**Wooden two-wheel balancing robot kit**

**Who it is for**
- Schools and craft clubs, for pupils from about ten years with a teacher present.
- They want a robot that shows balance and drive with parts a child can see, without a computer lesson first.
- We sell straight to teachers. It must work the first time, with no programming or adjusting.

**What it must do**
- Stand and travel on two wheels, straight ahead on a level indoor floor. Steering isn't needed.
- Start from rest and right itself without a helping hand.
- Reach at least 0.4 m/s on fresh cells.
- Move with a lively gait: the body rises and falls by at least 3 mm.
- Have a face that can be seen above the wheels.

**Limits**
- Standing, it fits a 150 mm cube storage bin.
- At most 160 g, ready to run.
- 3 V from cells that any shop sells, about 0.6 W under way, 8 hours on a set.
- The face takes 3 N when the robot tips onto it.
- The on-off control takes a 14 N press.
- A blocked wheel or a short circuit must not overheat anything.

**Building it**
- Ordinary hand tools and no soldering in class.
- One double lesson of 90 minutes.

**Business**
- 250 kits a year.
- A cheap product: cost comes before finish.
- We are a small workshop for wooden teaching kits. We can't pay for moulds or dies, and one person packs the kits.

## Design

## What the numbers ask

The axle gives the datum: x along it, y to the rear, z up. At 160 g the robot weighs 1.6 N, so running loads are small. Three cases matter: the motor's kick at the start, 3 N on the face, and 14 N on the switch.

## Staying upright without a computer

| Option | Result |
|---|---|
| Tilt sensor, controller and motor driver | Costs more, needs tuning and hides the lesson |
| Separate ballast under the axle | Spends mass on something that does no other work |
| Cells hung under the axle | Chosen: the supply is also the pendulum |

Eight hours at 0.2 A take 1.6 Ah. That is beyond AAA cells and within reach of two AA cells. They weigh 46 g and hang 24 mm below the axle. The head and top bar above roughly cancel the deck and holder below, so the 116 g body has its centre of mass about 46 × 24 / 116 = 10 mm down. Its greatest righting torque is 1.14 N × 10 mm = 11 N mm.

The holder sits 16 mm ahead of the axle. Its cells (46 g × 16 mm) balance the motor's 20 g, about 37 mm behind. The holder's farthest corner is 42 mm from the axle, inside the wheel's smallest radius of 45 mm, so it never touches the floor.

## One motor on the axle

A double-shaft "TT" gear motor drives both wheels. A second motor would add 31 g and bring the estimated 138 g to 169 g, over the limit.

The 1:48 gearbox turns at 125 rpm free. With 295 mm a turn, that is 0.61 m/s. A 1:120 gearbox would give 0.25 m/s and miss the target.

| At the axle | Torque |
|---|---|
| Stalled motor, 3 V | 78 N mm |
| The same through the fuse | about 60 N mm |
| Pendulum, at most | 11 N mm |
| Climbing the oval wheels | 6.5 N mm |

## Catching the kick

The stalled motor beats the pendulum seven times over, so a start could throw the body back onto the motor's tail. Larger wheels don't cure this: at 150 mm across, cells 60 mm down give only 0.45 N × 60 mm = 27 N mm.

Two rear skids stop the body at 9 degrees of lean instead, with the wheels at rest on their flat sides. They touch 25 mm behind the axle, so the kick is 78 / 25 = 3.1 N, even if one skid takes it all. If the wheels jam on end, the skids touch at 20 degrees, 17 mm behind the axle, and take 4.7 N. Upright, they clear the floor by 4.4 mm.

## A gait from the rim

A cam or a swinging weight would add pieces. An oval rim adds none. The wheels measure 98 × 90 mm, which lifts the axle by 4 mm twice a turn. At the steepest point the floor contact lies 4.83 mm to one side of the axle, so the climb asks 1.35 N × 4.83 mm = 6.5 N mm, about 60% of what the pendulum gives when the body lies level. Between its rest, 3 degrees forward, and the 20 degrees back that the skids allow, it gives at most 11 × sin 23° = 4.3 N mm, so on a slow climb the skids bear the rest.

Both wheels must stay in step, or the robot rocks sideways. The shaft's flats, the couplers and the wheels' rectangular slots set this without any adjustment.

## From a short shaft to wide wheels

The shaft ends 18.5 mm from the middle. The frame is 75 mm wide inside, for a 60 mm cell holder with its leads at one end. Each coupler therefore spans from x = 12 to the wheel at 53 mm. It passes through a 15 mm opening in the side plate and doesn't touch it.

The socket takes 6.5 mm of the flats. A small crush rib takes up the play, since a printed fit varies. At stall, the coupler's tip presses the wheel's slot with about 5 MPa.

## Holding the gearbox down

Screws through the gearbox's own holes would need brackets. A printed saddle with two screwed feet holds it from above.

A pad under the roof is drawn 0.25 mm into the gearbox. The 2 mm roof then presses with 20 N if its ends hinge and 80 N if they are rigid, so about 40 N. About the gearbox's rear edge this gives 40 × 6.7 = 268 N mm, against 78 from the motor and 1.6 × 25.7 = 41 from the floor. A groove over the gearbox's boss locates it lengthwise.

## Frame and neck

All flat pieces are 3 mm MDF. Plywood is tougher, but its strength follows the grain, and this frame has narrow webs in every direction. Tabs are 0.2 mm shorter than their slots and are glued, because MDF is too stiff to make a reliable snap.

The wheels reach up to 60 mm above the deck, so the mouth starts at 63 mm and the eyes sit at 81 mm. A 3 N push there gives 243 N mm at the foot. Its three prongs total 14.8 × 3 mm, which makes 11 MPa; ordinary thin MDF bears about 23 MPa.

The switch sits 18 mm off centre. In the middle, its blades would hit the gearbox.

| Piece | Count | Material | Process | What it asks of the shape |
|---|---|---|---|---|
| Wheel, side plate, rear skid | 2 each | MDF | laser | flat; one shape for both sides |
| Deck, top bar, head | 1 each | MDF | laser | flat; tabs and slots |
| Coupler | 2 | PETG | filament printing, flat | beads along the bar |
| Motor clamp | 1 | PETG | filament printing, on edge | beads round the saddle |

At 250 kits a year neither process needs tooling.

**Bought:** gear motor, rocker switch, holder, cells, fuse, connectors, foam tape, eyes, and two M3 × 10 screws with lock nuts.

## Wiring without an iron

The workshop solders the leads beforehand. Two keyed connectors on the deck join holder, switch and motor. Every wire stays on the body, so none has to turn with the axle. A resettable fuse in the red lead holds 0.3 A and trips at 0.6 A; a stall draws about 0.65 A. Below 3 × 0.6 / 0.65 = 2.8 V a blocked wheel may not trip it, so the fuse lies bedded in silicone on the motor's can, whose heat makes it trip sooner. It stays the first part after the holder's plus, and the workshop puts a second sleeve on the longer lead up to it, because nothing limits a short there.

## Order of assembly and service

1. Set the motor on the deck, then the clamp, screws and nuts.
2. Glue in the skids and the far side plate, add the top bar with its switch, and close with the near plate.
3. Fix holder, fuse and connectors, and plug in.
4. Press on the couplers, each with its wheel already fixed. The workshop joins these pairs before packing, because the cyanoacrylate that locks them can stick fingers or eyelids together.
5. Glue in the head, stick on the eyes and snap in the cells.

Cells are changed from below without tools.

## Check against the brief

| Target | Verdict |
|---|---|
| 150 mm cube | Met: 115 mm wide, 102 mm long, 130 mm high on its skids; at most 137 mm high at any pitch |
| 160 g | Met by estimate: 138 g |
| 0.4 m/s | To be tested; 0.61 m/s free, about 0.5 expected |
| Rise of 3 mm | Met: 4 mm |
| Straight travel, self-righting start | To be tested on several floors; whether the skids lift off under way must be worked out, and if they don't, the wheels must be rounder or the cells hang lower |
| Face above the wheels | Met: mouth from 63 mm above the deck, wheels up to 60 mm |
| 3 V, 0.6 W | Met by estimate: 3 V × 0.2 A |
| 8 hours | To be tested |
| 3 N on the face | Prongs hold; the glued slot is to be tested |
| 14 N on the switch | Not met yet: the top bar holds, the couplers' sockets may not; see below |
| Blocked wheel, short | To be tested; worn cells may not trip the fuse, which must then give way to one that trips lower. Ahead of it only sleeves prevent a short, so the holder's soldered plus must be covered too |
| No programming, no soldering | Met |
| 90 minutes, hand tools | To be tested; the couplers need a firm push |
| 250 a year without moulds | Met; one person's hours for soldering, gluing wheels and packing are still to be added up |
| Low cost | Not costed; parts and labour must be priced before release |

The switch press is the tightest case. Beside the cut-out, a top bar 15 mm wide would reach 21 of 23 MPa with the press in the switch's middle, and about 23 with it at the rocker's inner end. The bar is therefore 20 mm wide: 23 × 6.4 / 11.4 = 13 MPa, for about 1 g more. If the robot stands on its wheels, the far one carries 10 N, 42.5 mm outside the coupler's mouth. That puts about 30 MPa into the acetal shaft, or about 41 with the wheels on end, when it bends across its flats, and loads the thin socket. The building sheet tells pupils to hold the frame while they switch, but the socket must still be worked out for 10 × 42.5 = 425 N mm in both wheel positions, and thickened if it falls short.

Other trade-offs:
- Switched off at full speed, the robot can pitch onto its face, so it is picked up first.
- The neck won't survive a fall from a table or a hand's full force. Whether each kit needs a spare head is a question for the workshop.
- PETG relaxes under steady load, so the clamp's grip must be checked after storage.

The model that follows doesn't have a thicker socket yet. Once the socket is settled, the open points in the table still hold up its release, and these three tests come first:
1. Press the switch with 14 N while the robot stands on its wheels.
2. Block a wheel on fresh and on worn cells and measure the motor's heat; check that the fuse still holds on a long run.
3. Try the ready-glued pairs on the shaft.

design.py (build123d, millimetres) builds the pieces and their assembly, and ends with product, the parts list, where each made piece names the folder of its shop programs. Its other words: bodies: what moves as one, the first standing still; joins: how the copies of a body hold; joints: a tree, each at 0 in the pose drawn; holds_by: the pair that keeps a setting, or hand, or load; stops: copies that meet at the end of a range; couples: gears, screws, belts and cables; rolls: how it runs on the floor; rocks: how it rocks; cables: drawn only; order: each copy with the way it comes from, and how far; show: about six seconds of the product at work; along: threaded on before the wire is fixed; wobbles: wheels off centre; yearly: how many are made in a year; spec: the ratings, loads, sizes and flows of such a product; drives: what moves each axis. Part 1 of 2:

FILE: design.py
"""A two-wheel pendulum robot kit in laser-cut MDF.

One gear motor turns both oval wheels. The frame hangs on the motor's shaft: the cells under the
deck right it, and two skids behind the axle take the motor's reaction when it starts.
Body sizes count from the axle: x along it, the face toward -y, z up.
"""
import math

from build123d import *


# ---- Pose
LEAN = 9  # the body leans back on its skids by this angle; swinging free with its cells in, it rests 3 degrees forward

# ---- MDF and its slit tabs
T = 3
SLOT_W = T + 0.05  # snug on the sheet; the laser's offset is set for each batch
TAB_L = 10
TAB_PLAY = 0.2  # a tab is this much shorter than its slot, and is glued in with PVA
TAB_LEAD = 0.5  # lead-in chamfer
SLIT_W, SLIT_L = 2.5, 7

# ---- Wheel: an oval, which makes the robot bob
WHEEL_A, WHEEL_B = 49, 45  # half its length and height
WINDOW_D, WINDOW_PCD, WINDOWS = 32.5, 51, 4
WHEEL_X = 53  # inner face
TIP_GRIP, TIP_PLAY = 0.1, 0.05  # the slot is tight on the broad sides of the coupler's tip, and takes glue at the narrow ones

# ---- Gear motor (bought): TT gearbox with a 130-size motor
BOX_W, BOX_H = 18.8, 22.4
BOX_NOSE, BOX_REAR, BOX_NOSE_R, BOX_EDGE_R, BOX_WALL = -11.2, 25.7, 4, 0.8, 1.1
LUG_L, LUG_W, LUG_HOLE = 5, 2.8, 2
MOUNT_Y, MOUNT_PITCH, MOUNT_D, MOUNT_POST_D = 20.6, 17.5, 3, 4.4
BOSS_Y, BOSS_D, BOSS_H = 11, 4, 2  # locating boss on the far shell
COLLAR_END, COLLAR_W = 37, 17
HOOK_Y, HOOK_L, HOOK_W, HOOK_H = 31.5, 2.5, 3, 1.8
CASE_SCREW_Y, CASE_SCREW_Z, CASE_SCREW_D, CASE_SCREW_L = 23.7, 6.3, 1.6, 12
CASE_HEAD_D, CASE_HEAD_H, CASE_POST_D = 2.8, 1.2, 3.4
SHAFT_D, SHAFT_FLATS, SHAFT_L = 5.4, 3.7, 37  # TT output shaft
SHAFT_ROUND_L, SHAFT_EDGE, JOURNAL_D, JOURNAL_L, THRUST_D = 23, 0.3, 6, 19.8, 7
RUN = 0.05  # running play a side inside the gear motor

# Gear train, 2.5 x 2 x 3 x 3.2 = 48
MODULE, PRESSURE, SHIFT, BACKLASH = 0.5, 20, 0.3, 0.08
ADDENDUM, DEDENDUM = 0.9 * MODULE, 1.25 * MODULE
MOTOR_TEETH, CROWN_TEETH = 8, 20
STAGES = [(10, 20), (8, 24), (10, 32)]  # teeth of pinion and wheel, from the motor on
STAGE_X = [-1.2, 2, 5.2]  # where each stage's teeth begin
FACE_W, PINION_OVER = 2.6, 0.3
CROWN_Y, CROWN_D, CROWN_DISC, CROWN_RIM, CROWN_PRESSURE, CROWN_ADDENDUM = 18, 11.2, 1.2, 1, 23, 0.4
THIRD_ANGLE = -19  # the third gear's pin, seen from the output shaft
PIN_D, PIN_L, HUB_D = 1.5, 17.8, 2.8

# Motor
CAN_D, CAN_FLATS, CAN_WALL = 20, 15, 0.5
CAN_Y, CAN_L, CAP_L, CAP_SPIGOT = 26.3, 20.2, 4.8, 1.5
NOSE_D, NOSE_L, TAIL_D, TAIL_L = 6, 1.6, 10, 2
SPINDLE_D, SPINDLE_L, SLEEVE_D, PINION_L, PINION_GAP = 2, 32, 3, 2.8, 0.2
MAGNET_BORE, MAGNET_AT, MAGNET_L, MAGNET_W = 13.4, 3.5, 12, 12
CORE_D, CORE_AT, CORE_L, CORE_HUB, POLES = 12.8, 5, 9, 4, 3
POLE_W, SHOE_T, POLE_GAP = 2, 0.9, 1.6
COIL_T, COIL_FROM, COIL_TO = 1.1, 2, 4.9
COMMUTATOR_D, COMMUTATOR_AT, COMMUTATOR_L, BAR_GAP = 4, 17.5, 6.2, 0.3
BRUSH_AT, BRUSH_W, BRUSH_T = 22.6, 1.8, 0.25
TERMINAL_Z, TERMINAL_X, BRUSH_BENDS, BRUSH_END, BRUSH_R = 5.6, -11, (-4.5, -2.5), 2, 0.6
STRAP_T, STRAP_W, STRAP_Y, STRAP_RING = 0.8, 8, 28, 14

# ---- Coupler
COUPLER_X = 12
COUPLER_T, COUPLER_H, SHANK_H = 6.5, 8, 6
SOCKET_BLOCK_L, WHEEL_BLOCK_L, BLOCK_R, MOUTH_R, COUPLER_EDGE = 13.5, 11.5, 2, 1, 0.4
TIP_H, TIP_L = 4, 4.5
SEAT_PLAY, FLAT_PLAY, SEAT_LEAD = 0.05, 0.1, 0.3  # on the shaft's round, and on the socket's floor; the flats carry the torque
# A short crush rib, two beads wide, stands on the floor against the end wall and presses the shaft against the socket's roof.
# It yields before the thin walls can split between their layers.
GRIP_RIB_DRAW, GRIP_RIB_W, GRIP_RIB_L, GRIP_RIB_RAMP = 0.2, 0.9, 1, 1  # into the shaft; its crest; its lead-in

# ---- Motor clamp
CLAMP_Y, CLAMP_L = BOSS_Y + BOSS_D / 2, 12
CLAMP_WALL, CLAMP_PLAY, CLAMP_W, CLAMP_LEAD = 2, 0.15, 40, 0.5
# The feet are screwed home on the deck. The roof is a leaf spring: a pad under its middle is drawn into the gearbox,
# and presses it on the deck with about 40 N.
PAD_W, PAD_DRAW = 4, 0.25
CHEEK_Y, CHEEK_T, CHEEK_H = 6.5, 4.5, 17  # the far leg reaches forward, with a groove that locates the gearbox's boss
VENT_W, VENT_PITCH, VENT_Z, VENT_H = 3.6, 5, 3.5, 13.5
SCREW_X, SCREW_Y, SCREW_HOLE = 15.5, CLAMP_Y + CLAMP_L / 2, 3.4
SCREW_D, SCREW_L, HEAD_D, HEAD_H = 3, 10, 5.6, 2.4  # ISO 7045 M3
NUT_AF, NUT_H, NUT_COLLAR_D, NUT_COLLAR_H, NUT_COLLAR_EDGE = 5.5, 2.4, 5.2, 1.6, 0.4  # ISO 10511 M3 lock nut

# ---- Deck
DECK_Z = -BOX_H / 2  # its top
DECK_W, DECK_L = 75, 65
TONGUE_L, TONGUE_ROOT, TONGUE_TIP = 7.5, 44, 33  # the rear tongue repeats the front one
DECK_TAB_Y = 10.5
LEAD_NOTCH_W, LEAD_NOTCH_L = 4.5, 3  # keeps the holder's leads at the rear edge

# ---- Side plate and top bar
POST_W, POST_TOP, POST_R = 21, 25.5, 2
SKIRT_W, SKIRT_BOTTOM, SKIRT_R = 41, -24, 5
LEDGE_IN, LEDGE_OUT, LEDGE_COVE, LEDGE_R = -5.5, -7.5, 7.5, 2.5
OPENING_D, OPENING_Z = 15, 2
BAR_W, BAR_Z = 20, 22.5  # BAR_Z: its top; 15 wide, the bar would be at its limit beside the switch

# ---- Rear skid: a raked leg under the deck, whose round end meets the floor when the body leans back by LEAN
SKID_X, SKID_TIP_Y, SKID_R = 22, 31, 4  # its middle plane, and its round end
SKID_Y, SKID_W = 21, 16  # its root
SKID_TIP_Z = (SKID_R - WHEEL_B + SKID_TIP_Y * math.sin(math.radians(LEAN))) / math.cos(math.radians(LEAN))

# ---- Head, with heights from the deck's top
HEAD_Y = -37  # its face
FOOT_W, FOOT_H, FOOT_R = 33, 7.5, 1.5
NECK = [(10, 18.5), (7.5, 45), (11, 77)]  # half width and height at its root, waist and top
BROW_H = 85
EYE_PAD_X, EYE_H, EYE_PAD_A, EYE_PAD_B, CHEEK_R = 13, 81, 12, 9, 10
MOUTH_W, MOUTH_TOP, MOUTH_TIP = 8.5, 68.5, 63
HEAD_TAB_L, HEAD_SLIT_X = 20, 4.75
HEAD_WEB_W = SLIT_W - TAB_PLAY  # a web of the deck runs through each slit, and ties the tongue's tip back

# ---- Googly eye (bought)
EYE_X, EYE_D, EYE_BACK = 10.2, 20, 0.5
DOME_D, DOME_H, DOME_R, DOME_T = 18.8, 3.6, 3, 0.25
PUPIL_D, PUPIL_T = 12, 0.5

# ---- Rocker switch (bought): KCD11
SWITCH_X = -18
CUTOUT_L, CUTOUT_W, CUTOUT_PLAY = 13.6, 8.6, 0.3  # KCD11 panel cut-out
BEZEL_L, BEZEL_W, BEZEL_H, BEZEL_SLOPE, SWITCH_DEPTH = 15, 10.5, 2, 1.4, 8.5
BASE_RIB_X, BASE_RIB_L, BASE_RIB_W, BASE_RIB_H = 4.5, 1.5, 4, 0.5  # where a changeover switch has its third blade
CATCH_W, CATCH_T, CATCH_BARB, CATCH_SLOPE = 4, 0.6, 0.65, 0.3  # its sloped shoulders take up the sheet's thickness
ROCKER_R, ROCKER_W, ROCKER_TOP, ROCKER_DIP, ROCKER_TILT = 5, 6.4, 3.4, 0.6, 14
PIVOT_Z, PIVOT_D, PIVOT_L, SWITCH_PLAY = 0.6, 1.4, 8, 0.1
BLADE_T, BLADE_W, BLADE_L, BLADE_IN, BLADE_X = 0.5, 2.4, 3.5, 2, (0, -4.5)

# ---- Cell holder (bought) for two IEC LR6 cells
HOLDER_L, HOLDER_W, HOLDER_H, HOLDER_R, HOLDER_END = 60, 32, 15.2, 6, 2
HOLDER_Y = -16
CELL_D, CELL_L, CELL_PIP_D, CELL_PIP_H, CELL_R = 14.3, 50.3, 5.1, 1.2, 0.5
CELL_Y, CELL_Z, BAY_D, RIB_H = 7.7, -8.3, 14.6, 5
FLAP_H, FLAP_R, FLAP_SLIT, NOTCH_W, NOTCH_H = 12.7, 1.5, 3, 13, 7.7
BACK_R, END_EDGE_R, GROOVE_L = 1, 0.4, 12
# Each cell snaps in between the lips of its long wall and a barbed post on the middle rib.
LIP, BARB, BARB_L, LIP_LEAD, LIP_FLARE = 0.5, 0.3, 8, 1.2, 0.3
RECESS_D, RECESS_DEPTH, GROOVE_W = 9, 0.5, 1.5
EYELET_D, EYELET_BORE, EYELET_NECK, EYELET_HEAD, EYELET_H, PETALS = 2, 1.2, 2.6, 4.6, 0.8, 6
SPRING_WIRE, SPRING_BASE, SPRING_TIP, SPRING_TURNS = 0.5, 3.6, 2, 4
SPRING_CURL = (EYELET_NECK + SPRING_WIRE) / 2
SPRING_L = HOLDER_L - 2 * HOLDER_END - EYELET_H - CELL_L  # as fitted; 10 long when free
TAPE_L, TAPE_W, TAPE_T = 50, 24, 1.5
HOLDER_Z = DECK_Z - T - TAPE_T

# ---- Resettable fuse (bought): an MF-R030 disc, sleeved into the red lead, across the top of the motor's can, which warms it
FUSE_L, FUSE_W, FUSE_T, FUSE_PITCH = 14, 8, 3.5, 5.1
FUSE_BED = 0.3  # silicone between the fuse and the can
FUSE_Y, FUSE_Z = (COLLAR_END + CAN_Y + CAN_L) / 2, (CAN_D + FUSE_T) / 2 + FUSE_BED

# ---- Leads, with keyed two-pole connectors of 2 mm pitch (bought)
WIRE_D, POLE_PITCH = 1.3, 2  # 26 AWG
SOCKET_X, SOCKET_Y = (-32, -24), 24  # for the holder and for the motor; their mouths
SOCKET_W, SOCKET_H, SOCKET_L, SOCKET_WALL = 6, 4.8, 9.5, 0.6
PLUG_IN, PLUG_OUT, PLUG_PLAY, PLUG_KEY, PLUG_LEAD, CONTACT_D = 5, 2, 0.1, 1.2, 0.3, 0.6

CENTRE_MIN = (Align.CENTER, Align.CENTER, Align.MIN)
CENTRE_MAX = (Align.CENTER, Align.CENTER, Align.MAX)
HANGING, STANDING = (Align.CENTER, Align.MAX), (Align.CENTER, Align.MIN)


def polar(radius, angle):
    return Vector(radius * math.cos(math.radians(angle)), radius * math.sin(math.radians(angle)))


def bearing(a, b):
    return math.degrees(math.atan2(b.Y - a.Y, b.X - a.X))


def corners_at(sketch, x, y):
    """The two corners nearest to (x, y) and (-x, y)."""
    return [sketch.vertices().sort_by_distance((side * x, y, 0))[0] for side in (1, -1)]


# The pins of the three compound gears and the output shaft, as (y, z) in the gearbox.
CENTRES = [MODULE * sum(stage) / 2 for stage in STAGES]
PIN_1, PIN_3, OUTPUT = Vector(CROWN_Y, 0), polar(CENTRES[2], THIRD_ANGLE), Vector(0, 0)
SPAN = (PIN_3 - PIN_1).length
SPREAD = math.degrees(math.acos((CENTRES[0] ** 2 + SPAN**2 - CENTRES[1] ** 2) / (2 * CENTRES[0] * SPAN)))
PIN_2 = PIN_1 + polar(CENTRES[0], bearing(PIN_1, PIN_3) - SPREAD)
PINS = [PIN_1, PIN_2, PIN_3]
ROOM_X = BOX_W / 2 - BOX_WALL  # the inner face of a shell
CROWN_PITCH_X = -MODULE * (MOTOR_TEETH / 2 + SHIFT)


# ---------------------------------------------------------------- sketches
def oval_radii(a, b):
    """The radii of the ends and of the flanks of a four-centre oval with half axes a and b."""
    spread = (a - b) * math.hypot(a, b)
    return (a * a + b * b - spread) / (2 * a), (a * a + b * b + spread) / (2 * b)


def oval(a, b):
    end_r, side_r = oval_radii(a, b)
    joint = Vector(a - end_r, 0) + Vector(a - end_r, side_r - b).normalized() * end_r
    x, y = joint.X, joint.Y
    with BuildSketch(mode=Mode.PRIVATE) as outline:
        with BuildLine():
            for side in (1, -1):
                ThreePointArc((side * x, -y), (side * a, 0), (side * x, y))
                ThreePointArc((-x, side * y), (0, side * b), (x, side * y))
        make_face()
    return outline.sketch


def tab(length):
    """A tab that stands on the x axis and points to -y, with its lead-in."""
    with BuildSketch(mode=Mode.PRIVATE) as outline:
        Rectangle(length - TAB_PLAY, T, align=HANGING)
        chamfer(outline.vertices().group_by(Axis.Y)[0], TAB_LEAD)
    return outline.sketch


def add_side_tabs(places):
    """Slit tabs on both side edges of a plate that spans the frame."""
    for side in (1, -1):
        with Locations([Location((side * DECK_W / 2, y), side * 90) for y in places]):
            add(tab(TAB_L))
            with Locations((0, -T)):
                Rectangle(SLIT_W, SLIT_L, align=STANDING, mode=Mode.SUBTRACT)


def flatted(diameter, flats):
    """A circle with two flats that face x."""
    with BuildSketch(mode=Mode.PRIVATE) as outline:
        Circle(diameter / 2)
        Rectangle(flats, diameter + 1, mode=Mode.INTERSECT)
    return outline.sketch


def teeth(count, shift):
    """Involute spur teeth, the first on +x."""
    pitch_r, alpha = MODULE * count / 2, math.radians(PRESSURE)
    base_r = pitch_r * math.cos(alpha)
    root_r, tip_r = pitch_r + MODULE * shift - DEDENDUM, pitch_r + MODULE * shift + ADDENDUM
    thickness = MODULE * (math.pi / 2 + 2 * shift * math.tan(alpha)) - BACKLASH / 2

    def half_angle(r):
        roll = math.acos(min(base_r / r, 1))
        return math.degrees(thickness / (2 * pitch_r) + math.tan(alpha) - alpha - math.tan(roll) + roll)

    start_r = max(base_r, root_r)
    radii = [start_r, (start_r + tip_r) / 2, tip_r]
    with BuildSketch(mode=Mode.PRIVATE) as tooth:
        with BuildLine():
            for side in (1, -1):
                ThreePointArc([polar(r, side * half_angle(r)) for r in radii])
            Line([polar(tip_r, side * half_angle(tip_r)) for side in (1, -1)])
            Polyline(polar(start_r, half_angle(start_r)), (0, 0), polar(start_r, -half_angle(start_r)))
        make_face()
    with BuildSketch(mode=Mode.PRIVATE) as gear:
        Circle(root_r)
        with PolarLocations(0, count):
            add(tooth.sketch)
    return gear.sketch


def across(y):
    """The plane across the motor at y, with its normal toward the nose."""
    return Plane.XZ.offset(-y)


# ---------------------------------------------------------------- laser-cut pieces
def make_wheel():
    with BuildPart() as wheel:
        with BuildSketch():
            add(oval(WHEEL_A, WHEEL_B))
            with PolarLocations(WINDOW_PCD / 2, WINDOWS, start_angle=45):
                Circle(WINDOW_D / 2, mode=Mode.SUBTRACT)
            Rectangle(COUPLER_T + TIP_PLAY, TIP_H - TIP_GRIP, mode=Mode.SUBTRACT)
        extrude(amount=T)
    return wheel.part


def make_deck():
    with BuildPart() as deck:
        with BuildSketch():
            Rectangle(DECK_W, DECK_L)
            with PolarLocations(DECK_L / 2, 2, start_angle=90):
                root, tip = TONGUE_ROOT / 2, TONGUE_TIP / 2
                Polygon((0, -root), (TONGUE_L, -tip), (TONGUE_L, tip), (0, root), align=None)
            add_side_tabs([-DECK_TAB_Y, DECK_TAB_Y])
            with Locations((0, HEAD_Y + T / 2)):
                Rectangle(HEAD_TAB_L, SLOT_W, mode=Mode.SUBTRACT)
                with Locations((-HEAD_SLIT_X, 0), (HEAD_SLIT_X, 0)):
                    Rectangle(HEAD_WEB_W, SLOT_W)
            with Locations((-SKID_X, SKID_Y), (SKID_X, SKID_Y)):
                Rectangle(SLOT_W, TAB_L, mode=Mode.SUBTRACT)
            with Locations((-SCREW_X, SCREW_Y), (SCREW_X, SCREW_Y)):
                Circle(SCREW_HOLE / 2, mode=Mode.SUBTRACT)
            with Locations((SOCKET_X[0], DECK_L / 2)):
                RectangleRounded(LEAD_NOTCH_W, 2 * LEAD_NOTCH_L, LEAD_NOTCH_L / 2, mode=Mode.SUBTRACT)
        extrude(amount=T)
    return deck.part


def make_side_plate():
    half = [(SKIRT_W / 2, SKIRT_BOTTOM), (SKIRT_W / 2, LEDGE_OUT), (POST_W / 2, LEDGE_IN), (POST_W / 2, POST_TOP)]
    with BuildPart() as plate:
        with BuildSketch() as outline:
            Polygon(*half, *[(-x, y) for x, y in reversed(half)], align=None)
            for corner, radius in zip(half, (SKIRT_R, LEDGE_R, LEDGE_COVE, POST_R)):
                fillet(corners_at(outline, *corner), radius)
            with Locations((0, OPENING_Z)):
                Circle(OPENING_D / 2, mode=Mode.SUBTRACT)
            with Locations((0, BAR_Z - T / 2), (-DECK_TAB_Y, DECK_Z - T / 2), (DECK_TAB_Y, DECK_Z - T / 2)):
                Rectangle(TAB_L, SLOT_W, mode=Mode.SUBTRACT)
        extrude(amount=T)
    return plate.part


def make_rear_skid():
    """Its origin is the middle of its root, on the deck's underside."""
    tip = Vector(SKID_TIP_Y - SKID_Y, SKID_TIP_Z - (DECK_Z - T))
    front, rear = Vector(-SKID_W / 2, 0), Vector(SKID_W / 2, 0)
    tangents = [tip + polar(SKID_R, bearing(tip, corner) + side * math.degrees(math.acos(SKID_R / (corner - tip).length)))
                for side, corner in ((1, front), (-1, rear))]
    with BuildPart() as skid:
        with BuildSketch():
            with BuildLine():
                Polyline(tangents[1], rear, front, tangents[0])
                ThreePointArc(tangents[0], tip - Vector(0, SKID_R), tangents[1])
            make_face()
            add(tab(TAB_L), rotation=180)
            with Locations((0, T)):
                Rectangle(SLIT_W, SLIT_L, align=HANGING, mode=Mode.SUBTRACT)
        extrude(amount=T)
    return skid.part


def make_top_bar():
    with BuildPart() as bar:
        with BuildSketch():
            Rectangle(DECK_W, BAR_W)
            add_side_tabs([0])
            with Locations((SWITCH_X, 0)):
                Rectangle(CUTOUT_L, CUTOUT_W, mode=Mode.SUBTRACT)
        extrude(amount=T)
    return bar.part


def make_head():
    with BuildPart() as head:
        with BuildSketch() as outline:
            with BuildLine():
                Polyline((0, 0), (FOOT_W / 2, 0), (FOOT_W / 2, FOOT_H), NECK[0])
                ThreePointArc(NECK)
                Polyline(NECK[2], (NECK[2][0], BROW_H), (0, BROW_H), (0, 0))
            make_face()
            with Locations((EYE_PAD_X, EYE_H)):
                add(oval(EYE_PAD_A, EYE_PAD_B))
            mirror(about=Plane.YZ)
            fillet(corners_at(outline, NECK[2][0], EYE_H - EYE_PAD_B), CHEEK_R)
            fillet(corners_at(outline, FOOT_W / 2, 0) + corners_at(outline, FOOT_W / 2, FOOT_H), FOOT_R)
            add(tab(HEAD_TAB_L))
            with Locations((-HEAD_SLIT_X, -T), (HEAD_SLIT_X, -T)):
                Rectangle(SLIT_W, SLIT_L, align=STANDING, mode=Mode.SUBTRACT)
                Trapezoid(SLIT_W + 2 * TAB_LEAD, TAB_LEAD, 45, align=STANDING, mode=Mode.SUBTRACT)
            Polygon((0, MOUTH_TIP), (MOUTH_W / 2, MOUTH_TOP), (-MOUTH_W / 2, MOUTH_TOP), align=None, mode=Mode.SUBTRACT)
        extrude(amount=T)
    return head.part


# ---------------------------------------------------------------- printed pieces
def make_coupler():
    """A flat bar along x, from the socket for the TT shaft to the tip that keys into the wheel."""
    length, depth = WHEEL_X - COUPLER_X, SHAFT_L / 2 - COUPLER_X
    from_left = (Align.MIN, Align.CENTER)
    with BuildPart() as coupler:
        with BuildSketch() as outline:
            Rectangle(SOCKET_BLOCK_L, COUPLER_H, align=from_left)
            with Locations((length - WHEEL_BLOCK_L, 0)):
                Rectangle(WHEEL_BLOCK_L, COUPLER_H, align=from_left)
            corners = outline.vertices().group_by(Axis.X)
            fillet(corners[1] + corners[2], BLOCK_R)
            fillet(outline.vertices().group_by(Axis.X)[0], MOUTH_R)
            Rectangle(length, SHANK_H, align=from_left)
            Rectangle(length + TIP_L, TIP_H, align=from_left)
            chamfer(outline.vertices().group_by(Axis.X)[-1], COUPLER_EDGE)
        extrude(amount=COUPLER_T / 2, both=True)
        faces = coupler.faces().sort_by(Axis.Z)
        chamfer(faces[0].edges() + faces[-1].edges(), COUPLER_EDGE)
        mouth = Plane((0, 0, 0), x_dir=(0, 0, 1), z_dir=(1, 0, 0))
        with BuildSketch(mouth):
            Circle((SHAFT_D + SEAT_PLAY) / 2)
            with Locations((-FLAT_PLAY / 2, 0)):
                Rectangle(SHAFT_FLATS + FLAT_PLAY, COUPLER_H, mode=Mode.INTERSECT)
        extrude(amount=depth, mode=Mode.SUBTRACT)
        chamfer(coupler.faces().sort_by(Axis.X)[0].inner_wires()[0].edges(), SEAT_LEAD)
        root, crest, start = -SHAFT_FLATS / 2 - FLAT_PLAY, GRIP_RIB_DRAW - SHAFT_FLATS / 2, depth - GRIP_RIB_L
        with BuildSketch(Plane.XZ):
            Polygon((start - GRIP_RIB_RAMP, root), (depth, root), (depth, crest), (start, crest), align=None)
        extrude(amount=GRIP_RIB_W / 2, both=True)
    return coupler.part


def make_motor_clamp():
    """A saddle with two feet; y is its height above the deck, z runs along the motor toward its nose."""
    inner, roof = BOX_W / 2 + CLAMP_PLAY, BOX_H + CLAMP_PLAY
    outer, front_post = inner + CLAMP_WALL, (VENT_PITCH + VENT_W) / 2
    groove_w, groove_top = BOSS_D + 2 * CLAMP_PLAY, (BOX_H + BOSS_D) / 2 + CLAMP_LEAD
    with BuildPart() as clamp:
        with BuildSketch() as section:
            Rectangle(2 * outer, roof + CLAMP_WALL, align=STANDING)
            Rectangle(CLAMP_W, CLAMP_WALL, align=STANDING)
            fillet(corners_at(section, outer, CLAMP_WALL), CLAMP_LEAD)
        extrude(amount=CLAMP_L / 2, both=True)
        with BuildSketch(Plane.XY.offset(front_post)):
            with Locations((-inner, 0)):
                Rectangle(CHEEK_T, CHEEK_H, align=(Align.MAX, Align.MIN))
        extrude(amount=SCREW_Y - CHEEK_Y - front_post)

        # the room for the gearbox, with its lead-in, and the pad
        with BuildSketch():
            Rectangle(2 * inner, roof, align=STANDING)
            Trapezoid(2 * (inner + CLAMP_LEAD), CLAMP_LEAD, 45, align=STANDING)
            with Locations((0, roof)):
                Trapezoid(PAD_W, CLAMP_PLAY + PAD_DRAW, 45, rotation=180, align=STANDING, mode=Mode.SUBTRACT)
        extrude(amount=2 * CLAMP_L, both=True, mode=Mode.SUBTRACT)

        # the groove that comes down over the boss
        with BuildSketch(Plane((-inner, 0, SCREW_Y - BOSS_Y), x_dir=(0, 0, 1), z_dir=(-1, 0, 0))):
            Rectangle(groove_w, groove_top, align=STANDING)
            Trapezoid(groove_w + 2 * CLAMP_LEAD, CLAMP_LEAD, 45, align=STANDING)
        extrude(amount=BOSS_H, mode=Mode.SUBTRACT)
        with Locations([(0, VENT_Z + VENT_H / 2, side * VENT_PITCH / 2) for side in (1, -1)]):
            Box(CLAMP_W, VENT_H, VENT_W, mode=Mode.SUBTRACT)
        with Locations((-SCREW_X, 0, 0), (SCREW_X, 0, 0)):
            Cylinder(SCREW_HOLE / 2, 4 * CLAMP_WALL, rotation=(90, 0, 0), mode=Mode.SUBTRACT)
    return clamp.part


# ---------------------------------------------------------------- gear motor, bought as one unit
def gearbox_shell(side):
    """The half of the gearbox toward +x (side 1) or -x (side -1)."""
    bulkhead = CAN_Y - NOSE_L
    mounts = [(MOUNT_Y, z * MOUNT_PITCH / 2) for z in (1, -1)]
    screws = [(CASE_SCREW_Y, z * CASE_SCREW_Z) for z in (1, -1)]
    from_nose = (Align.MIN, Align.CENTER)
    with BuildPart() as shell:
        with BuildSketch(Plane.YZ) as outline:
            with Locations((BOX_NOSE, 0)):
                Rectangle(BOX_REAR - BOX_NOSE, BOX_H, align=from_nose)
            fillet(outline.vertices().group_by(Axis.X)[0], BOX_NOSE_R)
        extrude(amount=BOX_W / 2, both=True)
        fillet(shell.edges().filter_by(lambda e: abs(e.center().X) > 1 and e.center().Y < BOX_REAR - 1), BOX_EDGE_R)
        with BuildSketch(across(COLLAR_END)):
            add(flatted(BOX_H - RUN, COLLAR_W))
        extrude(amount=COLLAR_END - BOX_REAR)
        with Locations((0, HOOK_Y, 0)):
            Box(COLLAR_W + 2 * HOOK_H, HOOK_L, HOOK_W)
        with BuildSketch(Plane.YZ):
            with Locations((BOX_NOSE - LUG_L / 2, 0)):
                Rectangle(LUG_L, LUG_L)
                Circle(LUG_HOLE / 2, mode=Mode.SUBTRACT)
        extrude(amount=LUG_W / 2, both=True)
        with BuildSketch(Plane.YZ.offset(-BOX_W / 2)):
            with Locations((BOSS_Y, 0)):
                Circle(BOSS_D / 2)
        extrude(amount=-BOSS_H)

        # the gear room, and the seat of the motor
        with BuildSketch(Plane.YZ) as room:
            with Locations((BOX_NOSE + BOX_WALL, 0)):
                Rectangle(bulkhead - BOX_NOSE - BOX_WALL, BOX_H - 2 * BOX_WALL, align=from_nose)
            fillet(room.vertices().group_by(Axis.X)[0], BOX_NOSE_R - BOX_WALL)
            with Locations(mounts):
                Circle(MOUNT_POST_D / 2, mode=Mode.SUBTRACT)
            with Locations(screws):
                Circle(CASE_POST_D / 2, mode=Mode.SUBTRACT)
            with Locations([(bulkhead, z * (CASE_SCREW_Z + BOX_H / 4)) for z in (1, -1)]):
                Rectangle(bulkhead - MOUNT_Y, BOX_H / 2, align=(Align.MAX, Align.CENTER), mode=Mode.SUBTRACT)
        extrude(amount=ROOM_X, both=True, mode=Mode.SUBTRACT)
        with BuildSketch(across(COLLAR_END)):
            add(flatted(CAN_D + 2 * RUN, CAN_FLATS + 2 * RUN))
        extrude(amount=COLLAR_END - CAN_Y, mode=Mode.SUBTRACT)
        with BuildSketch(across(CAN_Y)):
            Circle(NOSE_D / 2)
        extrude(amount=NOSE_L, mode=Mode.SUBTRACT)

        # the shaft's plain bearing, the seats of the pins, the mounting holes and the screws
        with BuildSketch(Plane.YZ):
            Circle(JOURNAL_D / 2 + RUN)
            with Locations(mounts):
                Circle(MOUNT_D / 2)
        extrude(amount=BOX_W, both=True, mode=Mode.SUBTRACT)
        with BuildSketch(Plane.YZ):
            with Locations(PINS):
                Circle(PIN_D / 2)
        extrude(amount=PIN_L / 2, both=True, mode=Mode.SUBTRACT)
        with Locations(Plane.YZ.offset(BOX_W / 2)):
            with Locations(screws):
                bore = CASE_SCREW_D / 2 + (RUN if side > 0 else 0)
                CounterBoreHole(bore, CASE_HEAD_D / 2 + RUN, CASE_HEAD_H, CASE_HEAD_H + CASE_SCREW_L + 1)
        split(bisect_by=Plane.YZ, keep=Keep.TOP if side > 0 else Keep.BOTTOM)
    return shell.part


def make_near_gearbox_shell():
    return gearbox_shell(1)


def make_far_gearbox_shell():
    return gearbox_shell(-1)


def make_gearbox_screw():
    with BuildPart() as screw:
        Cylinder(CASE_SCREW_D / 2, CASE_SCREW_L, align=CENTRE_MAX)
        Cylinder(CASE_HEAD_D / 2, CASE_HEAD_H, align=CENTRE_MIN)
        with Locations((0, 0, CASE_HEAD_H)):
            for turn in (0, 90):
                Box(CASE_SCREW_D, CASE_SCREW_D / 4, CASE_HEAD_H, rotation=(0, 0, turn), mode=Mode.SUBTRACT)
    return screw.part


def make_gear_pin():
    with BuildPart() as pin:
        Cylinder(PIN_D / 2, PIN_L)
    return pin.part


def make_crown_gear():
    """Face teeth for the motor's pinion, and the first spur pinion."""
    pitch_r, root_x = MODULE * CROWN_TEETH / 2, CROWN_PITCH_X - DEDENDUM
    half, slope = MODULE * math.pi / 4 - BACKLASH, math.tan(math.radians(CROWN_PRESSURE))
    root, tip, tip_x = half + DEDENDUM * slope, half - CROWN_ADDENDUM * slope, CROWN_PITCH_X + CROWN_ADDENDUM
    with BuildPart() as gear:
        Cylinder(HUB_D / 2, 2 * (ROOM_X - RUN))
        with Locations((0, 0, root_x)):
            Cylinder(CROWN_D / 2, CROWN_DISC, align=CENTRE_MAX)
        with BuildSketch([Plane.YZ.rotated((0, 0, k * 360 / CROWN_TEETH)).offset(pitch_r) for k in range(CROWN_TEETH)]):
            Polygon((-root, root_x), (root, root_x), (tip, tip_x), (-tip, tip_x), align=None)
        extrude(amount=CROWN_RIM / 2, both=True)
        with BuildSketch(Plane.XY.offset(root_x)):
            add(teeth(STAGES[0][0], SHIFT))
        extrude(amount=STAGE_X[0] + FACE_W + PINION_OVER - root_x)
        Hole((PIN_D + RUN) / 2)
    return gear.part


def compound_gear(stage):
    """The wheel of the stage before and the pinion of this one, on a hub that spans the gearbox."""
    start = STAGE_X[stage - 1]
    with BuildPart() as gear:
        Cylinder(HUB_D / 2, 2 * (ROOM_X - RUN))
        with BuildSketch(Plane.XY.offset(start)):
            add(teeth(STAGES[stage - 1][1], -SHIFT))
        extrude(amount=FACE_W)
        with BuildSketch(Plane.XY.offset(start)):
            add(teeth(STAGES[stage][0], SHIFT))
        extrude(amount=STAGE_X[stage] + FACE_W + PINION_OVER - start)
        Hole((PIN_D + RUN) / 2)
    return gear.part


def make_second_gear():
    return compound_gear(1)


def make_third_gear():
    return compound_gear(2)


def make_output_shaft():
    """The output gear, moulded in one with the double shaft."""
    with BuildPart() as shaft:
        with BuildSketch():
            add(flatted(SHAFT_D, SHAFT_FLATS))
        extrude(amount=SHAFT_L / 2, both=True)
        Cylinder(JOURNAL_D / 2, JOURNAL_L)
        Cylinder(SHAFT_D / 2, SHAFT_ROUND_L)
        Cylinder(THRUST_D / 2, 2 * (ROOM_X - RUN))
        chamfer([e for end in (0, -1) for e in shaft.faces().sort_by(Axis.Z)[end].edges()], SHAFT_EDGE)
        with BuildSketch(Plane.XY.offset(STAGE_X[2])):
            add(teeth(STAGES[2][1], -SHIFT))
        extrude(amount=FACE_W)
    return shaft.part


# The motor's parts lie along z, from the can's front face toward the tail
def make_motor_can():
    with BuildPart() as can:
        with BuildSketch():
            add(flatted(CAN_D, CAN_FLATS))
        extrude(amount=CAN_L)
        with BuildSketch(Plane.XY.offset(CAN_WALL)):
            add(flatted(CAN_D - 2 * CAN_WALL, CAN_FLATS - 2 * CAN_WALL))
        extrude(amount=CAN_L, mode=Mode.SUBTRACT)
        Cylinder(NOSE_D / 2, NOSE_L, align=CENTRE_MAX)
        Hole(NOSE_D / 2 - CAN_WALL)
    return can.part


def make_motor_bush():
    with BuildPart() as bush:
        Cylinder(NOSE_D / 2 - CAN_WALL, NOSE_L + CAN_WALL, align=CENTRE_MIN)
        Hole(SPINDLE_D / 2 + RUN / 2)
    return bush.part


def make_motor_magnet():
    with BuildPart() as magnet:
        with BuildSketch():
            Circle(CAN_D / 2 - CAN_WALL)
            Circle(MAGNET_BORE / 2, mode=Mode.SUBTRACT)
            with Locations((0, MAGNET_BORE / 4)):
                Rectangle(MAGNET_W, CAN_D, align=STANDING, mode=Mode.INTERSECT)
        extrude(amount=MAGNET_L)
    return magnet.part


def make_motor_rotor():
    """The spindle with its three-pole stack of laminations."""
    front = NOSE_L + PINION_GAP + PINION_L
    with BuildPart() as rotor:
        with BuildSketch(Plane.XY.offset(CORE_AT)):
            Circle(CORE_D / 2)
            Circle(CORE_D / 2 - SHOE_T, mode=Mode.SUBTRACT)
            with PolarLocations(CORE_D / 2, POLES, start_angle=180 / POLES):
                Rectangle(4 * SHOE_T, POLE_GAP, mode=Mode.SUBTRACT)
            with PolarLocations(0, POLES):
                Rectangle((CORE_D - SHOE_T) / 2, POLE_W, align=(Align.MIN, Align.CENTER))
            Circle(CORE_HUB / 2)
        extrude(amount=CORE_L)
        with Locations((0, 0, -front)):
            Cylinder(SPINDLE_D / 2, SPINDLE_L, align=CENTRE_MIN)
        with Locations((0, 0, CAN_WALL + 2 * RUN)):
            Cylinder(SLEEVE_D / 2, COMMUTATOR_AT - CAN_WALL - 2 * RUN, align=CENTRE_MIN)  # spacer sleeves
    return rotor.part


def make_motor_winding():
    with BuildPart() as winding:
        with BuildSketch(Plane.YZ.offset(COIL_FROM)):
            with Locations((0, CORE_AT + CORE_L / 2)):
                RectangleRounded(POLE_W + 2 * COIL_T, CORE_L + 4 * COIL_T, 1.5 * COIL_T)
                Rectangle(POLE_W, CORE_L, mode=Mode.SUBTRACT)
        extrude(amount=COIL_TO - COIL_FROM)
    return winding.part


def make_motor_commutator():
    with BuildPart() as commutator:
        with BuildSketch():
            Circle(COMMUTATOR_D / 2)
            Circle(SPINDLE_D / 2, mode=Mode.SUBTRACT)
            with PolarLocations(COMMUTATOR_D / 2, POLES):
                Rectangle(2 * BAR_GAP, BAR_GAP, mode=Mode.SUBTRACT)
        extrude(amount=COMMUTATOR_L)
    return commutator.part


def make_motor_pinion():
    with BuildPart() as pinion:
        with BuildSketch():
            add(teeth(MOTOR_TEETH, SHIFT))
            Circle(SPINDLE_D / 2, mode=Mode.SUBTRACT)
        extrude(amount=PINION_L)
    return pinion.part


def make_motor_end_cap():
    """Its z = 0 is the can's rim."""
    with BuildPart() as cap:
        with BuildSketch():
            add(flatted(CAN_D, CAN_FLATS))
        extrude(amount=CAP_L)
        with BuildSketch():
            add(flatted(CAN_D - 2 * CAN_WALL, CAN_FLATS - 2 * CAN_WALL))
        extrude(amount=-CAP_SPIGOT)
        Cylinder(TAIL_D / 2, CAP_L + TAIL_L, align=CENTRE_MIN)
        with BuildSketch(Plane.XY.offset(COMMUTATOR_AT + COMMUTATOR_L + 2 * RUN - CAN_L)):
            add(flatted(CAN_D - 6 * CAN_WALL, CAN_FLATS - 6 * CAN_WALL))
        extrude(amount=-CAN_L, mode=Mode.SUBTRACT)
        Hole(SPINDLE_D / 2 + RUN / 2)
        with Locations([(-CAN_FLATS / 2, side * TERMINAL_Z, BRUSH_AT - CAN_L) for side in (1, -1)]):
            Box(8 * CAN_WALL, BRUSH_T, BRUSH_W, mode=Mode.SUBTRACT)
    return cap.part


def make_motor_brush():
    """A leaf that lies on the commutator and leaves the end cap as a solder tag."""
    on = (COMMUTATOR_D + BRUSH_T) / 2
    with BuildPart() as brush:
        with BuildSketch():
            with BuildLine():
                FilletPolyline((TERMINAL_X, TERMINAL_Z), (BRUSH_BENDS[0], TERMINAL_Z), (BRUSH_BENDS[1], on), (BRUSH_END, on), radius=BRUSH_R)
            trace(line_width=BRUSH_T)
        extrude(amount=BRUSH_W / 2, both=True)
        with Locations((TERMINAL_X + BRUSH_W / 2, TERMINAL_Z, 0)):
            Cylinder(BRUSH_W / 4, 1, rotation=(90, 0, 0), mode=Mode.SUBTRACT)
    return brush.part


def make_motor_strap():
    """Hooks on both sides of the collar and pulls the motor into it."""
    reach = CAN_Y + CAN_L + CAP_L - STRAP_Y
    with BuildPart() as strap:
        with BuildSketch(Plane.XZ) as loop:
            Rectangle(COLLAR_W + 2 * STRAP_T, reach + STRAP_T, align=STANDING)
            fillet(loop.vertices().group_by(Axis.Y)[-1], 2 * STRAP_T)
            Rectangle(COLLAR_W, reach, align=STANDING, mode=Mode.SUBTRACT)
        extrude(amount=STRAP_W / 2, both=True)
        with BuildSketch(Plane.XY.offset(reach)):
            Circle(STRAP_RING / 2)
        extrude(amount=STRAP_T)
        Hole(TAIL_D / 2 + RUN)
        with Locations((0, 0, HOOK_Y - STRAP_Y)):
            Box(2 * COLLAR_W, HOOK_W + 2 * RUN, HOOK_L, mode=Mode.SUBTRACT)
    return strap.part


# ---------------------------------------------------------------- switch, bought as one unit
def make_switch_case():
    """Its z = 0 is the panel's face."""
    length, width, tilt = CUTOUT_L - CUTOUT_PLAY, CUTOUT_W - CUTOUT_PLAY, math.radians(ROCKER_TILT)
    heel = math.sqrt(ROCKER_R**2 - ROCKER_TOP**2)
    floor = PIVOT_Z - ROCKER_TOP * math.cos(tilt) - heel * math.sin(tilt)  # the rocker's heels land here
    with BuildPart() as case:
        Box(BEZEL_L, BEZEL_W, BEZEL_H, align=CENTRE_MIN)
        chamfer(case.edges().group_by(Axis.Z)[-1].filter_by(Axis.Y), BEZEL_SLOPE)
        Box(length, width, SWITCH_DEPTH, align=CENTRE_MAX)
        with Locations((BASE_RIB_X, 0, -SWITCH_DEPTH)):
            Box(BASE_RIB_L, BASE_RIB_W, BASE_RIB_H, align=CENTRE_MAX)
        x = length / 2
        for side in (1, -1):  # a sprung catch at each end
            with Locations((side * (x - CATCH_T), 0, 0)):
                Box(2 * CATCH_T, CATCH_W + 1, SWITCH_DEPTH - 1, align=CENTRE_MAX, mode=Mode.SUBTRACT)
            barb = [(x, -2 * T), (x + CATCH_BARB, -T - CATCH_SLOPE), (CUTOUT_L / 2, -T)]
            arm = [(x - CATCH_T, -SWITCH_DEPTH), (x, -SWITCH_DEPTH), *barb, (x - CATCH_T, -T)]
            with BuildSketch(Plane.XZ):
                Polygon(*[(side * u, v) for u, v in arm[::side]], align=None)
            extrude(amount=CATCH_W / 2, both=True)
        with Locations((0, 0, floor)):
            Box(2 * ROCKER_R + SWITCH_PLAY, ROCKER_W + SWITCH_PLAY, SWITCH_DEPTH, align=CENTRE_MIN, mode=Mode.SUBTRACT)
        with Locations((0, 0, PIVOT_Z)):
            Cylinder((PIVOT_D + SWITCH_PLAY) / 2, PIVOT_L + SWITCH_PLAY, rotation=(90, 0, 0), mode=Mode.SUBTRACT)
        with Locations([(x, 0, -SWITCH_DEPTH) for x in BLADE_X]):
            Box(BLADE_T, BLADE_W, BLADE_IN, align=CENTRE_MIN, mode=Mode.SUBTRACT)
    return case.part


def make_switch_rocker():
    heel = math.sqrt(ROCKER_R**2 - ROCKER_TOP**2)
    with BuildPart() as rocker:
        with BuildSketch(Plane.XZ):
            with BuildLine():
                ThreePointArc((-heel, ROCKER_TOP), (0, ROCKER_TOP - ROCKER_DIP), (heel, ROCKER_TOP))
                for side in (1, -1):
                    ThreePointArc((side * heel, ROCKER_TOP), (side * ROCKER_R, 0), (side * heel, -ROCKER_TOP))
                Line((-heel, -ROCKER_TOP), (heel, -ROCKER_TOP))
            make_face()
        extrude(amount=ROCKER_W / 2, both=True)
        Cylinder(PIVOT_D / 2, PIVOT_L, rotation=(90, 0, 0))
    return rocker.part


def make_switch_terminal():
    with BuildPart() as blade:
        with Locations((0, 0, BLADE_IN)):
            Box(BLADE_T, BLADE_W, BLADE_IN + BLADE_L, align=CENTRE_MAX)
        with Locations((0, 0, BLADE_W / 2 - BLADE_L)):
            Cylinder(BLADE_W / 4, 1, rotation=(0, 90, 0), mode=Mode.SUBTRACT)
    return blade.part


# ---------------------------------------------------------------- cell holder, bought as one unit
def make_cell_holder():
    """Open toward -z; the long walls curl round the cells and keep them against the post between them."""
    inside, bays = HOLDER_L - 2 * HOLDER_END, [(side * CELL_Y, CELL_Z) for side in (1, -1)]
    lip, barb = CELL_Y + CELL_D / 2 - LIP, CELL_Y - CELL_D / 2 + BARB
    flap = inside / 2 - FLAP_SLIT - NOTCH_W / 2
    with BuildPart() as holder:
        with BuildSketch(Plane.YZ) as end:
            Rectangle(HOLDER_W, HOLDER_H, align=HANGING)
            fillet(end.vertices().group_by(Axis.Y)[0], HOLDER_R)
            fillet(end.vertices().group_by(Axis.Y)[-1], BACK_R)
        extrude(amount=HOLDER_L / 2, both=True)
        fillet([edge for face in holder.faces().filter_by(Axis.X) for edge in face.edges()], END_EDGE_R)
        with BuildSketch(Plane.YZ):
            with Locations(bays):
                Circle(BAY_D / 2)
            mouth = [(lip + LIP_FLARE, -FLAP_H), (lip, LIP_LEAD - FLAP_H), (lip, CELL_Z), (CELL_Y, -RIB_H)]
            Polygon(*mouth, *[(-y, z) for y, z in reversed(mouth)], align=None)
        extrude(amount=inside / 2, both=True, mode=Mode.SUBTRACT)
        with BuildSketch(Plane.XZ):
            with Locations((0, -NOTCH_H)):
                Rectangle(NOTCH_W, HOLDER_H, align=HANGING)
            with Locations((0, -NOTCH_H - FLAP_SLIT / 2)):
                Rectangle(inside, HOLDER_H, align=HANGING)
            with Locations([(side * (inside - FLAP_SLIT) / 2, -NOTCH_H - FLAP_SLIT / 2) for side in (1, -1)]):
                Circle(FLAP_SLIT / 2)
            with Locations([(side * (NOTCH_W + flap) / 2, 0) for side in (1, -1)]):
                RectangleRounded(flap, FLAP_H, FLAP_R, align=HANGING, mode=Mode.SUBTRACT)
        extrude(amount=HOLDER_W, both=True, mode=Mode.SUBTRACT)
        with BuildSketch(Plane.YZ):
            post = [(barb - LIP_FLARE, -FLAP_H), (barb, LIP_LEAD - FLAP_H), (barb, CELL_Z), (CELL_Y, -RIB_H)]
            Polygon(*post, *[(-y, z) for y, z in reversed(post)], align=None)
            with Locations(bays):
                Circle(BAY_D / 2, mode=Mode.SUBTRACT)
        extrude(amount=BARB_L / 2, both=True)
        with BuildSketch([Plane.YZ.offset(side * HOLDER_L / 2) for side in (1, -1)]):
            with Locations(bays):
                Circle(RECESS_D / 2)
            SlotOverall(2 * GROOVE_L, GROOVE_W, rotation=90)
        extrude(amount=RECESS_DEPTH, both=True, mode=Mode.SUBTRACT)
        with BuildSketch(Plane.YZ):
            with Locations(bays):
                Circle(EYELET_D / 2)
        extrude(amount=HOLDER_L, both=True, mode=Mode.SUBTRACT)
    return holder.part


def make_holder_eyelet():
    """Its head pins a spring's tail to the wall's inner face, z = 0; outside it is split and rolled over."""
    wall = HOLDER_END - RECESS_DEPTH
    with BuildPart() as eyelet:
        Cylinder(EYELET_NECK / 2, EYELET_H, align=CENTRE_MIN)
        with Locations((0, 0, SPRING_WIRE)):
            Cylinder(EYELET_HEAD / 2, EYELET_H - SPRING_WIRE, align=CENTRE_MIN)
        Cylinder(EYELET_D / 2, wall, align=CENTRE_MAX)
        with BuildSketch(Plane.XY.offset(-wall)):
            Circle(EYELET_HEAD / 2)
            with PolarLocations(EYELET_HEAD / 2, PETALS):
                Rectangle(EYELET_D, RECESS_DEPTH, mode=Mode.SUBTRACT)
        extrude(amount=-RECESS_DEPTH)
        Hole(EYELET_BORE / 2)
    return eyelet.part


def contact_spring(tail):
    """A conical coil on z = 0; its tail lies on the wall and curls round an eyelet's neck."""
    steps, low = 8 * SPRING_TURNS, SPRING_WIRE / 2
    coil = [polar(SPRING_BASE + (SPRING_TIP - SPRING_BASE) * k / steps, 90 + 45 * k)
            + Vector(0, 0, (SPRING_L - SPRING_WIRE) * k / steps) for k in range(steps + 1)]
    with BuildPart() as spring:
        with BuildLine():
            path = Spline([p + Vector(0, 0, low) for p in tail + coil])
        with BuildSketch(Plane(path @ 0, z_dir=path % 0)):
            Circle(low)
        sweep()
    return spring.part


def make_minus_spring():
    curl = [polar(SPRING_CURL, 45 * k) for k in range(-8, -3)]
    return contact_spring(curl + [polar(SPRING_CURL + (SPRING_BASE - SPRING_CURL) * k / 6, 45 * k - 180) for k in range(1, 6)])


def make_link_spring():
    """The minus contact of the front cell, whose tail reaches the plus eyelet of the rear one."""
    curl = [Vector(2 * CELL_Y, 0) + polar(SPRING_CURL, 45 * k) for k in range(-3, 3)]
    rise = SPRING_BASE - SPRING_CURL
    return contact_spring(curl + [Vector(2 * CELL_Y * k / 10, SPRING_CURL + rise * math.cos(math.pi * k / 20) ** 2) for k in range(9, 0, -1)])


def make_cell():
    with BuildPart() as cell:
        Cylinder(CELL_D / 2, CELL_L - CELL_PIP_H, align=CENTRE_MIN)
        fillet(cell.edges().filter_by(GeomType.CIRCLE), CELL_R)
        Cylinder(CELL_PIP_D / 2, CELL_L, align=CENTRE_MIN)
    return cell.part


def make_foam_tape():
    with BuildPart() as tape:
        Box(TAPE_L, TAPE_W, TAPE_T, align=CENTRE_MIN)
    return tape.part


# ---------------------------------------------------------------- fuse and connectors, bought
def make_fuse():
    with BuildPart() as fuse:
        with BuildSketch(Plane.XZ):
            SlotOverall(FUSE_W, FUSE_T)
        extrude(amount=FUSE_L / 2, both=True)
        Box(FUSE_W / 2, FUSE_W, FUSE_T, align=CENTRE_MAX)  # its bed of silicone, shaped by the can
        with Locations((0, 0, -FUSE_Z)):
            Cylinder(CAN_D / 2, FUSE_L, rotation=(0, 90, 0), mode=Mode.SUBTRACT)
    return fuse.part


def make_lead_socket():
    """Its y = 0 is the mouth."""
    with BuildPart() as socket:
        with BuildSketch(Plane.XZ):
            Rectangle(SOCKET_W, SOCKET_H)
        extrude(amount=SOCKET_L)
        with BuildSketch(Plane.XZ):
            Rectangle(SOCKET_W - 2 * SOCKET_WALL, SOCKET_H - 2 * SOCKET_WALL)
            Rectangle(PLUG_KEY + PLUG_PLAY, SOCKET_H, align=STANDING)
            with GridLocations(POLE_PITCH, 0, 2, 1):
                Circle(CONTACT_D / 2, mode=Mode.SUBTRACT)
        extrude(amount=PLUG_IN, mode=Mode.SUBTRACT)
    return socket.part


def make_lead_plug():
    with BuildPart() as plug:
        with BuildSketch(Plane.XZ):
            Rectangle(SOCKET_W - 2 * SOCKET_WALL - PLUG_PLAY, SOCKET_H - 2 * SOCKET_WALL - PLUG_PLAY)
        extrude(amount=PLUG_IN)
        chamfer(plug.faces().sort_by(Axis.Y)[0].edges(), PLUG_LEAD)
        with BuildSketch(Plane.XZ):
            Rectangle(PLUG_KEY, SOCKET_H / 2, align=STANDING)
        extrude(amount=PLUG_IN - PLUG_LEAD)
        with BuildSketch(Plane.XZ):
            with GridLocations(POLE_PITCH, 0, 2, 1):
                Circle(CONTACT_D / 2)
        extrude(amount=PLUG_IN, mode=Mode.SUBTRACT)
        with BuildSketch(Plane.XZ):
            Rectangle(SOCKET_W, SOCKET_H - SOCKET_WALL)
        extrude(amount=-PLUG_OUT)
    return plug.part


# ---------------------------------------------------------------- eyes and fasteners, bought
def make_eye_back():
    with BuildPart() as back:
        Cylinder(EYE_D / 2, EYE_BACK, align=CENTRE_MIN)
    return back.part

def make_eye_dome():
    with BuildPart() as dome:
        with BuildSketch(Plane.XZ) as section:
            for inset, mode in ((0, Mode.ADD), (DOME_T, Mode.SUBTRACT)):
                RectangleRounded(DOME_D - 2 * inset, 2 * (DOME_H - inset), DOME_R - inset, mode=mode)
            Rectangle(EYE_D, DOME_H, align=Align.MIN, mode=Mode.INTERSECT)
            with Locations((DOME_D / 2, 0)):
                Rectangle((EYE_D - DOME_D) / 2, DOME_T, align=Align.MIN)
        revolve(axis=Axis.Z)
    return dome.part


def make_pupil():
    with BuildPart() as pupil:
        Cylinder(PUPIL_D / 2, PUPIL_T, align=CENTRE_MIN)
    return pupil.part


def make_clamp_screw():
    with BuildPart() as screw:
        Cylinder(HEAD_D / 2, HEAD_H, align=CENTRE_MIN)
        fillet(screw.edges().sort_by(Axis.Z)[-1], HEAD_H / 2)
        Cylinder(SCREW_D / 2, SCREW_L, align=CENTRE_MAX)
        with Locations((0, 0, HEAD_H)):
            for turn in (0, 90):
                Box(SCREW_D, SCREW_D / 4, HEAD_H, rotation=(0, 0, turn), mode=Mode.SUBTRACT)
    return screw.part


def make_clamp_nut():
    with BuildPart() as nut:
        with BuildSketch():
            RegularPolygon(NUT_AF / 2, 6, major_radius=False)
        extrude(amount=NUT_H)
        Cylinder(NUT_COLLAR_D / 2, NUT_H + NUT_COLLAR_H, align=CENTRE_MIN)
        chamfer(nut.edges().sort_by(Axis.Z)[-1], NUT_COLLAR_EDGE)
        Hole(SCREW_D / 2)
    return nut.part


# ---------------------------------------------------------------- places
AXLE = Pos(0, 0, WHEEL_B)
BODY = AXLE * Rot(-LEAN, 0, 0)
SIDEWAYS = Plane.YZ.location  # a piece's z along the axle
FACING = Plane.XZ.location  # a piece's z toward the front
MOTOR = BODY * Pos(0, CAN_Y, 0) * Rot(-90, 0, 0)
SWITCH = BODY * Pos(SWITCH_X, 0, BAR_Z)
HOLDER = BODY * Pos(0, HOLDER_Y, HOLDER_Z)
SOCKETS = [BODY * Pos(x, SOCKET_Y, DECK_Z + SOCKET_H / 2) for x in SOCKET_X]
EYES = [BODY * Pos(side * EYE_X, HEAD_Y, DECK_Z + EYE_H) * FACING for side in (1, -1)]


def bay_end(end, row):
    """On the holder's end wall toward x = end, in the front (-1) or rear (1) bay, with z pointing at the cell."""
    at = (end * (HOLDER_L / 2 - HOLDER_END), row * CELL_Y, CELL_Z)
    return HOLDER * Plane(at, x_dir=(0, -row, 0), z_dir=(-end, 0, 0)).location


# Each gear is turned so that its teeth mesh with those of the next, from the output back to the motor.
TURNS = [LEAN]
for (pinion_teeth, wheel_teeth), pin, next_pin in zip(STAGES[::-1], PINS[::-1], [OUTPUT, PIN_3, PIN_2]):
    line = bearing(next_pin, pin)
    TURNS.insert(0, line + 180 + (180 - (TURNS[0] - line) * wheel_teeth) / pinion_teeth)
GEARS = [BODY * SIDEWAYS * Pos(pin) * Rot(0, 0, turn) for pin, turn in zip(PINS, TURNS)]
ROTOR = MOTOR * Rot(0, 0, 180 + (180 + TURNS[0] * CROWN_TEETH) / MOTOR_TEETH)

if __name__ == "__main__":
    wheel, coupler, side_plate, cell = make_wheel(), make_coupler(), make_side_plate(), make_cell()
    gear_pin, gearbox_screw, magnet, winding = make_gear_pin(), make_gearbox_screw(), make_motor_magnet(), make_motor_winding()
    brush, terminal, eyelet = make_motor_brush(), make_switch_terminal(), make_holder_eyelet()
    eye_back, eye_dome, pupil, screw, nut = make_eye_back(), make_eye_dome(), make_pupil(), make_clamp_screw(), make_clamp_nut()
    skid, socket, plug = make_rear_skid(), make_lead_socket(), make_lead_plug()
    pupil_drop = (DOME_D - PUPIL_D) / 2 - DOME_T
    assembly = Compound(children=[
        BODY * Pos(0, 0, DECK_Z - T) * make_deck(),  # Deck-1
        BODY * Pos(DECK_W / 2, 0, 0) * SIDEWAYS * side_plate,  # Side plate-1
        BODY * Pos(-DECK_W / 2 - T, 0, 0) * SIDEWAYS * side_plate,  # Side plate-2
        *[BODY * Pos(x - T / 2, SKID_Y, DECK_Z - T) * SIDEWAYS * skid for x in (SKID_X, -SKID_X)],  # Rear skid
        BODY * Pos(0, 0, BAR_Z - T) * make_top_bar(),  # Top bar-1
        BODY * Pos(0, HEAD_Y + T, DECK_Z) * FACING * make_head(),  # Head-1
        *[eye * eye_back for eye in EYES],  # Eye back
        *[eye * Pos(0, 0, EYE_BACK) * eye_dome for eye in EYES],  # Eye dome
        *[eye * Pos(0, -pupil_drop, EYE_BACK) * pupil for eye in EYES],  # Pupil
        AXLE * Pos(WHEEL_X, 0, 0) * SIDEWAYS * wheel,  # Wheel-1
        AXLE * Pos(-WHEEL_X - T, 0, 0) * SIDEWAYS * wheel,  # Wheel-2
        *[AXLE * Rot(0, 0, turn) * Pos(COUPLER_X, 0, 0) * FACING * coupler for turn in (0, 180)],  # Coupler
        BODY * Pos(0, SCREW_Y, DECK_Z) * FACING * make_motor_clamp(),  # Motor clamp-1
        *[BODY * Pos(x, SCREW_Y, DECK_Z + CLAMP_WALL) * screw for x in (SCREW_X, -SCREW_X)],  # Clamp screw
        *[BODY * Pos(x, SCREW_Y, DECK_Z - T) * Rot(180, 0, 0) * nut for x in (SCREW_X, -SCREW_X)],  # Clamp nut
        BODY * make_near_gearbox_shell(),  # Near gearbox shell-1
        BODY * make_far_gearbox_shell(),  # Far gearbox shell-1
        *[BODY * Pos(BOX_W / 2 - CASE_HEAD_H, CASE_SCREW_Y, z) * SIDEWAYS * gearbox_screw for z in (CASE_SCREW_Z, -CASE_SCREW_Z)],  # Gearbox screw
        *[BODY * SIDEWAYS * Pos(pin) * gear_pin for pin in PINS],  # Gear pin
        GEARS[0] * make_crown_gear(),  # Crown gear-1
        GEARS[1] * make_second_gear(),  # Second gear-1
        GEARS[2] * make_third_gear(),  # Third gear-1
        AXLE * SIDEWAYS * make_output_shaft(),  # Output shaft-1
        MOTOR * make_motor_can(),  # Motor can-1
        MOTOR * Pos(0, 0, -NOSE_L) * make_motor_bush(),  # Motor bush-1
        *[MOTOR * Pos(0, 0, MAGNET_AT) * Rot(0, 0, turn) * magnet for turn in (0, 180)],  # Motor magnet
        MOTOR * Pos(0, 0, CAN_L) * make_motor_end_cap(),  # Motor end cap-1
        *[MOTOR * Pos(0, 0, BRUSH_AT) * Rot(turn, 0, 0) * brush for turn in (180, 0)],  # Motor brush
        MOTOR * Pos(0, 0, STRAP_Y - CAN_Y) * make_motor_strap(),  # Motor strap-1
        ROTOR * make_motor_rotor(),  # Motor rotor-1
        *[ROTOR * Rot(0, 0, k * 360 / POLES) * winding for k in range(POLES)],  # Motor winding
        ROTOR * Pos(0, 0, COMMUTATOR_AT) * make_motor_commutator(),  # Motor commutator-1
        ROTOR * Pos(0, 0, -NOSE_L - PINION_GAP - PINION_L) * make_motor_pinion(),  # Motor pinion-1
        SWITCH * make_switch_case(),  # Switch case-1
        SWITCH * Pos(0, 0, PIVOT_Z) * Rot(0, -ROCKER_TILT, 0) * make_switch_rocker(),  # Switch rocker-1
        *[SWITCH * Pos(x, 0, -SWITCH_DEPTH) * terminal for x in BLADE_X],  # Switch terminal
        *[place * socket for place in SOCKETS],  # Lead socket
        *[place * plug for place in SOCKETS],  # Lead plug
        BODY * Pos(0, FUSE_Y, FUSE_Z) * Rot(0, 0, 90) * make_fuse(),  # Fuse-1
        HOLDER * make_foam_tape(),  # Foam tape-1
        HOLDER * make_cell_holder(),  # Cell holder-1
        *[bay_end(end, row) * eyelet for end, row in ((-1, -1), (-1, 1), (1, 1))],  # Holder eyelet
        bay_end(-1, 1) * make_minus_spring(),  # Minus spring-1
        bay_end(1, -1) * make_link_spring(),  # Link spring-1
        *[bay_end(end, -end) * Pos(0, 0, SPRING_L) * cell for end in (1, -1)],  # Cell
    ])


# ---------------------------------------------------------------- product
def point(x, y, z):
    """A point of the body, in the product's frame."""
    return list((BODY * Pos(x, y, z)).position)


def way(x, y, z):
    """A direction of the body, in the product's frame."""
    return list(Vector(x, y, z).normalized().rotate(Axis.X, -LEAN))


def wire(colour, *route):
    return {"d": WIRE_D, "finish": f"{colour} plastic", "through": [["frame", point(*at), way(*heading)] for at, heading in route]}


def unit(name, parts):
    return {part: {"bought": name, "material": material, "finish": finish, "grams": grams} for part, (material, finish, grams) in parts.items()}


def copies(name, count):
    return [f"{name}-{k + 1}" for k in range(count)]


YELLOW, GREY, BLACK, IVORY = "#f7d010 plastic", "#4a4e52 plastic", "#1c222c plastic", "#eee6d2 plastic"
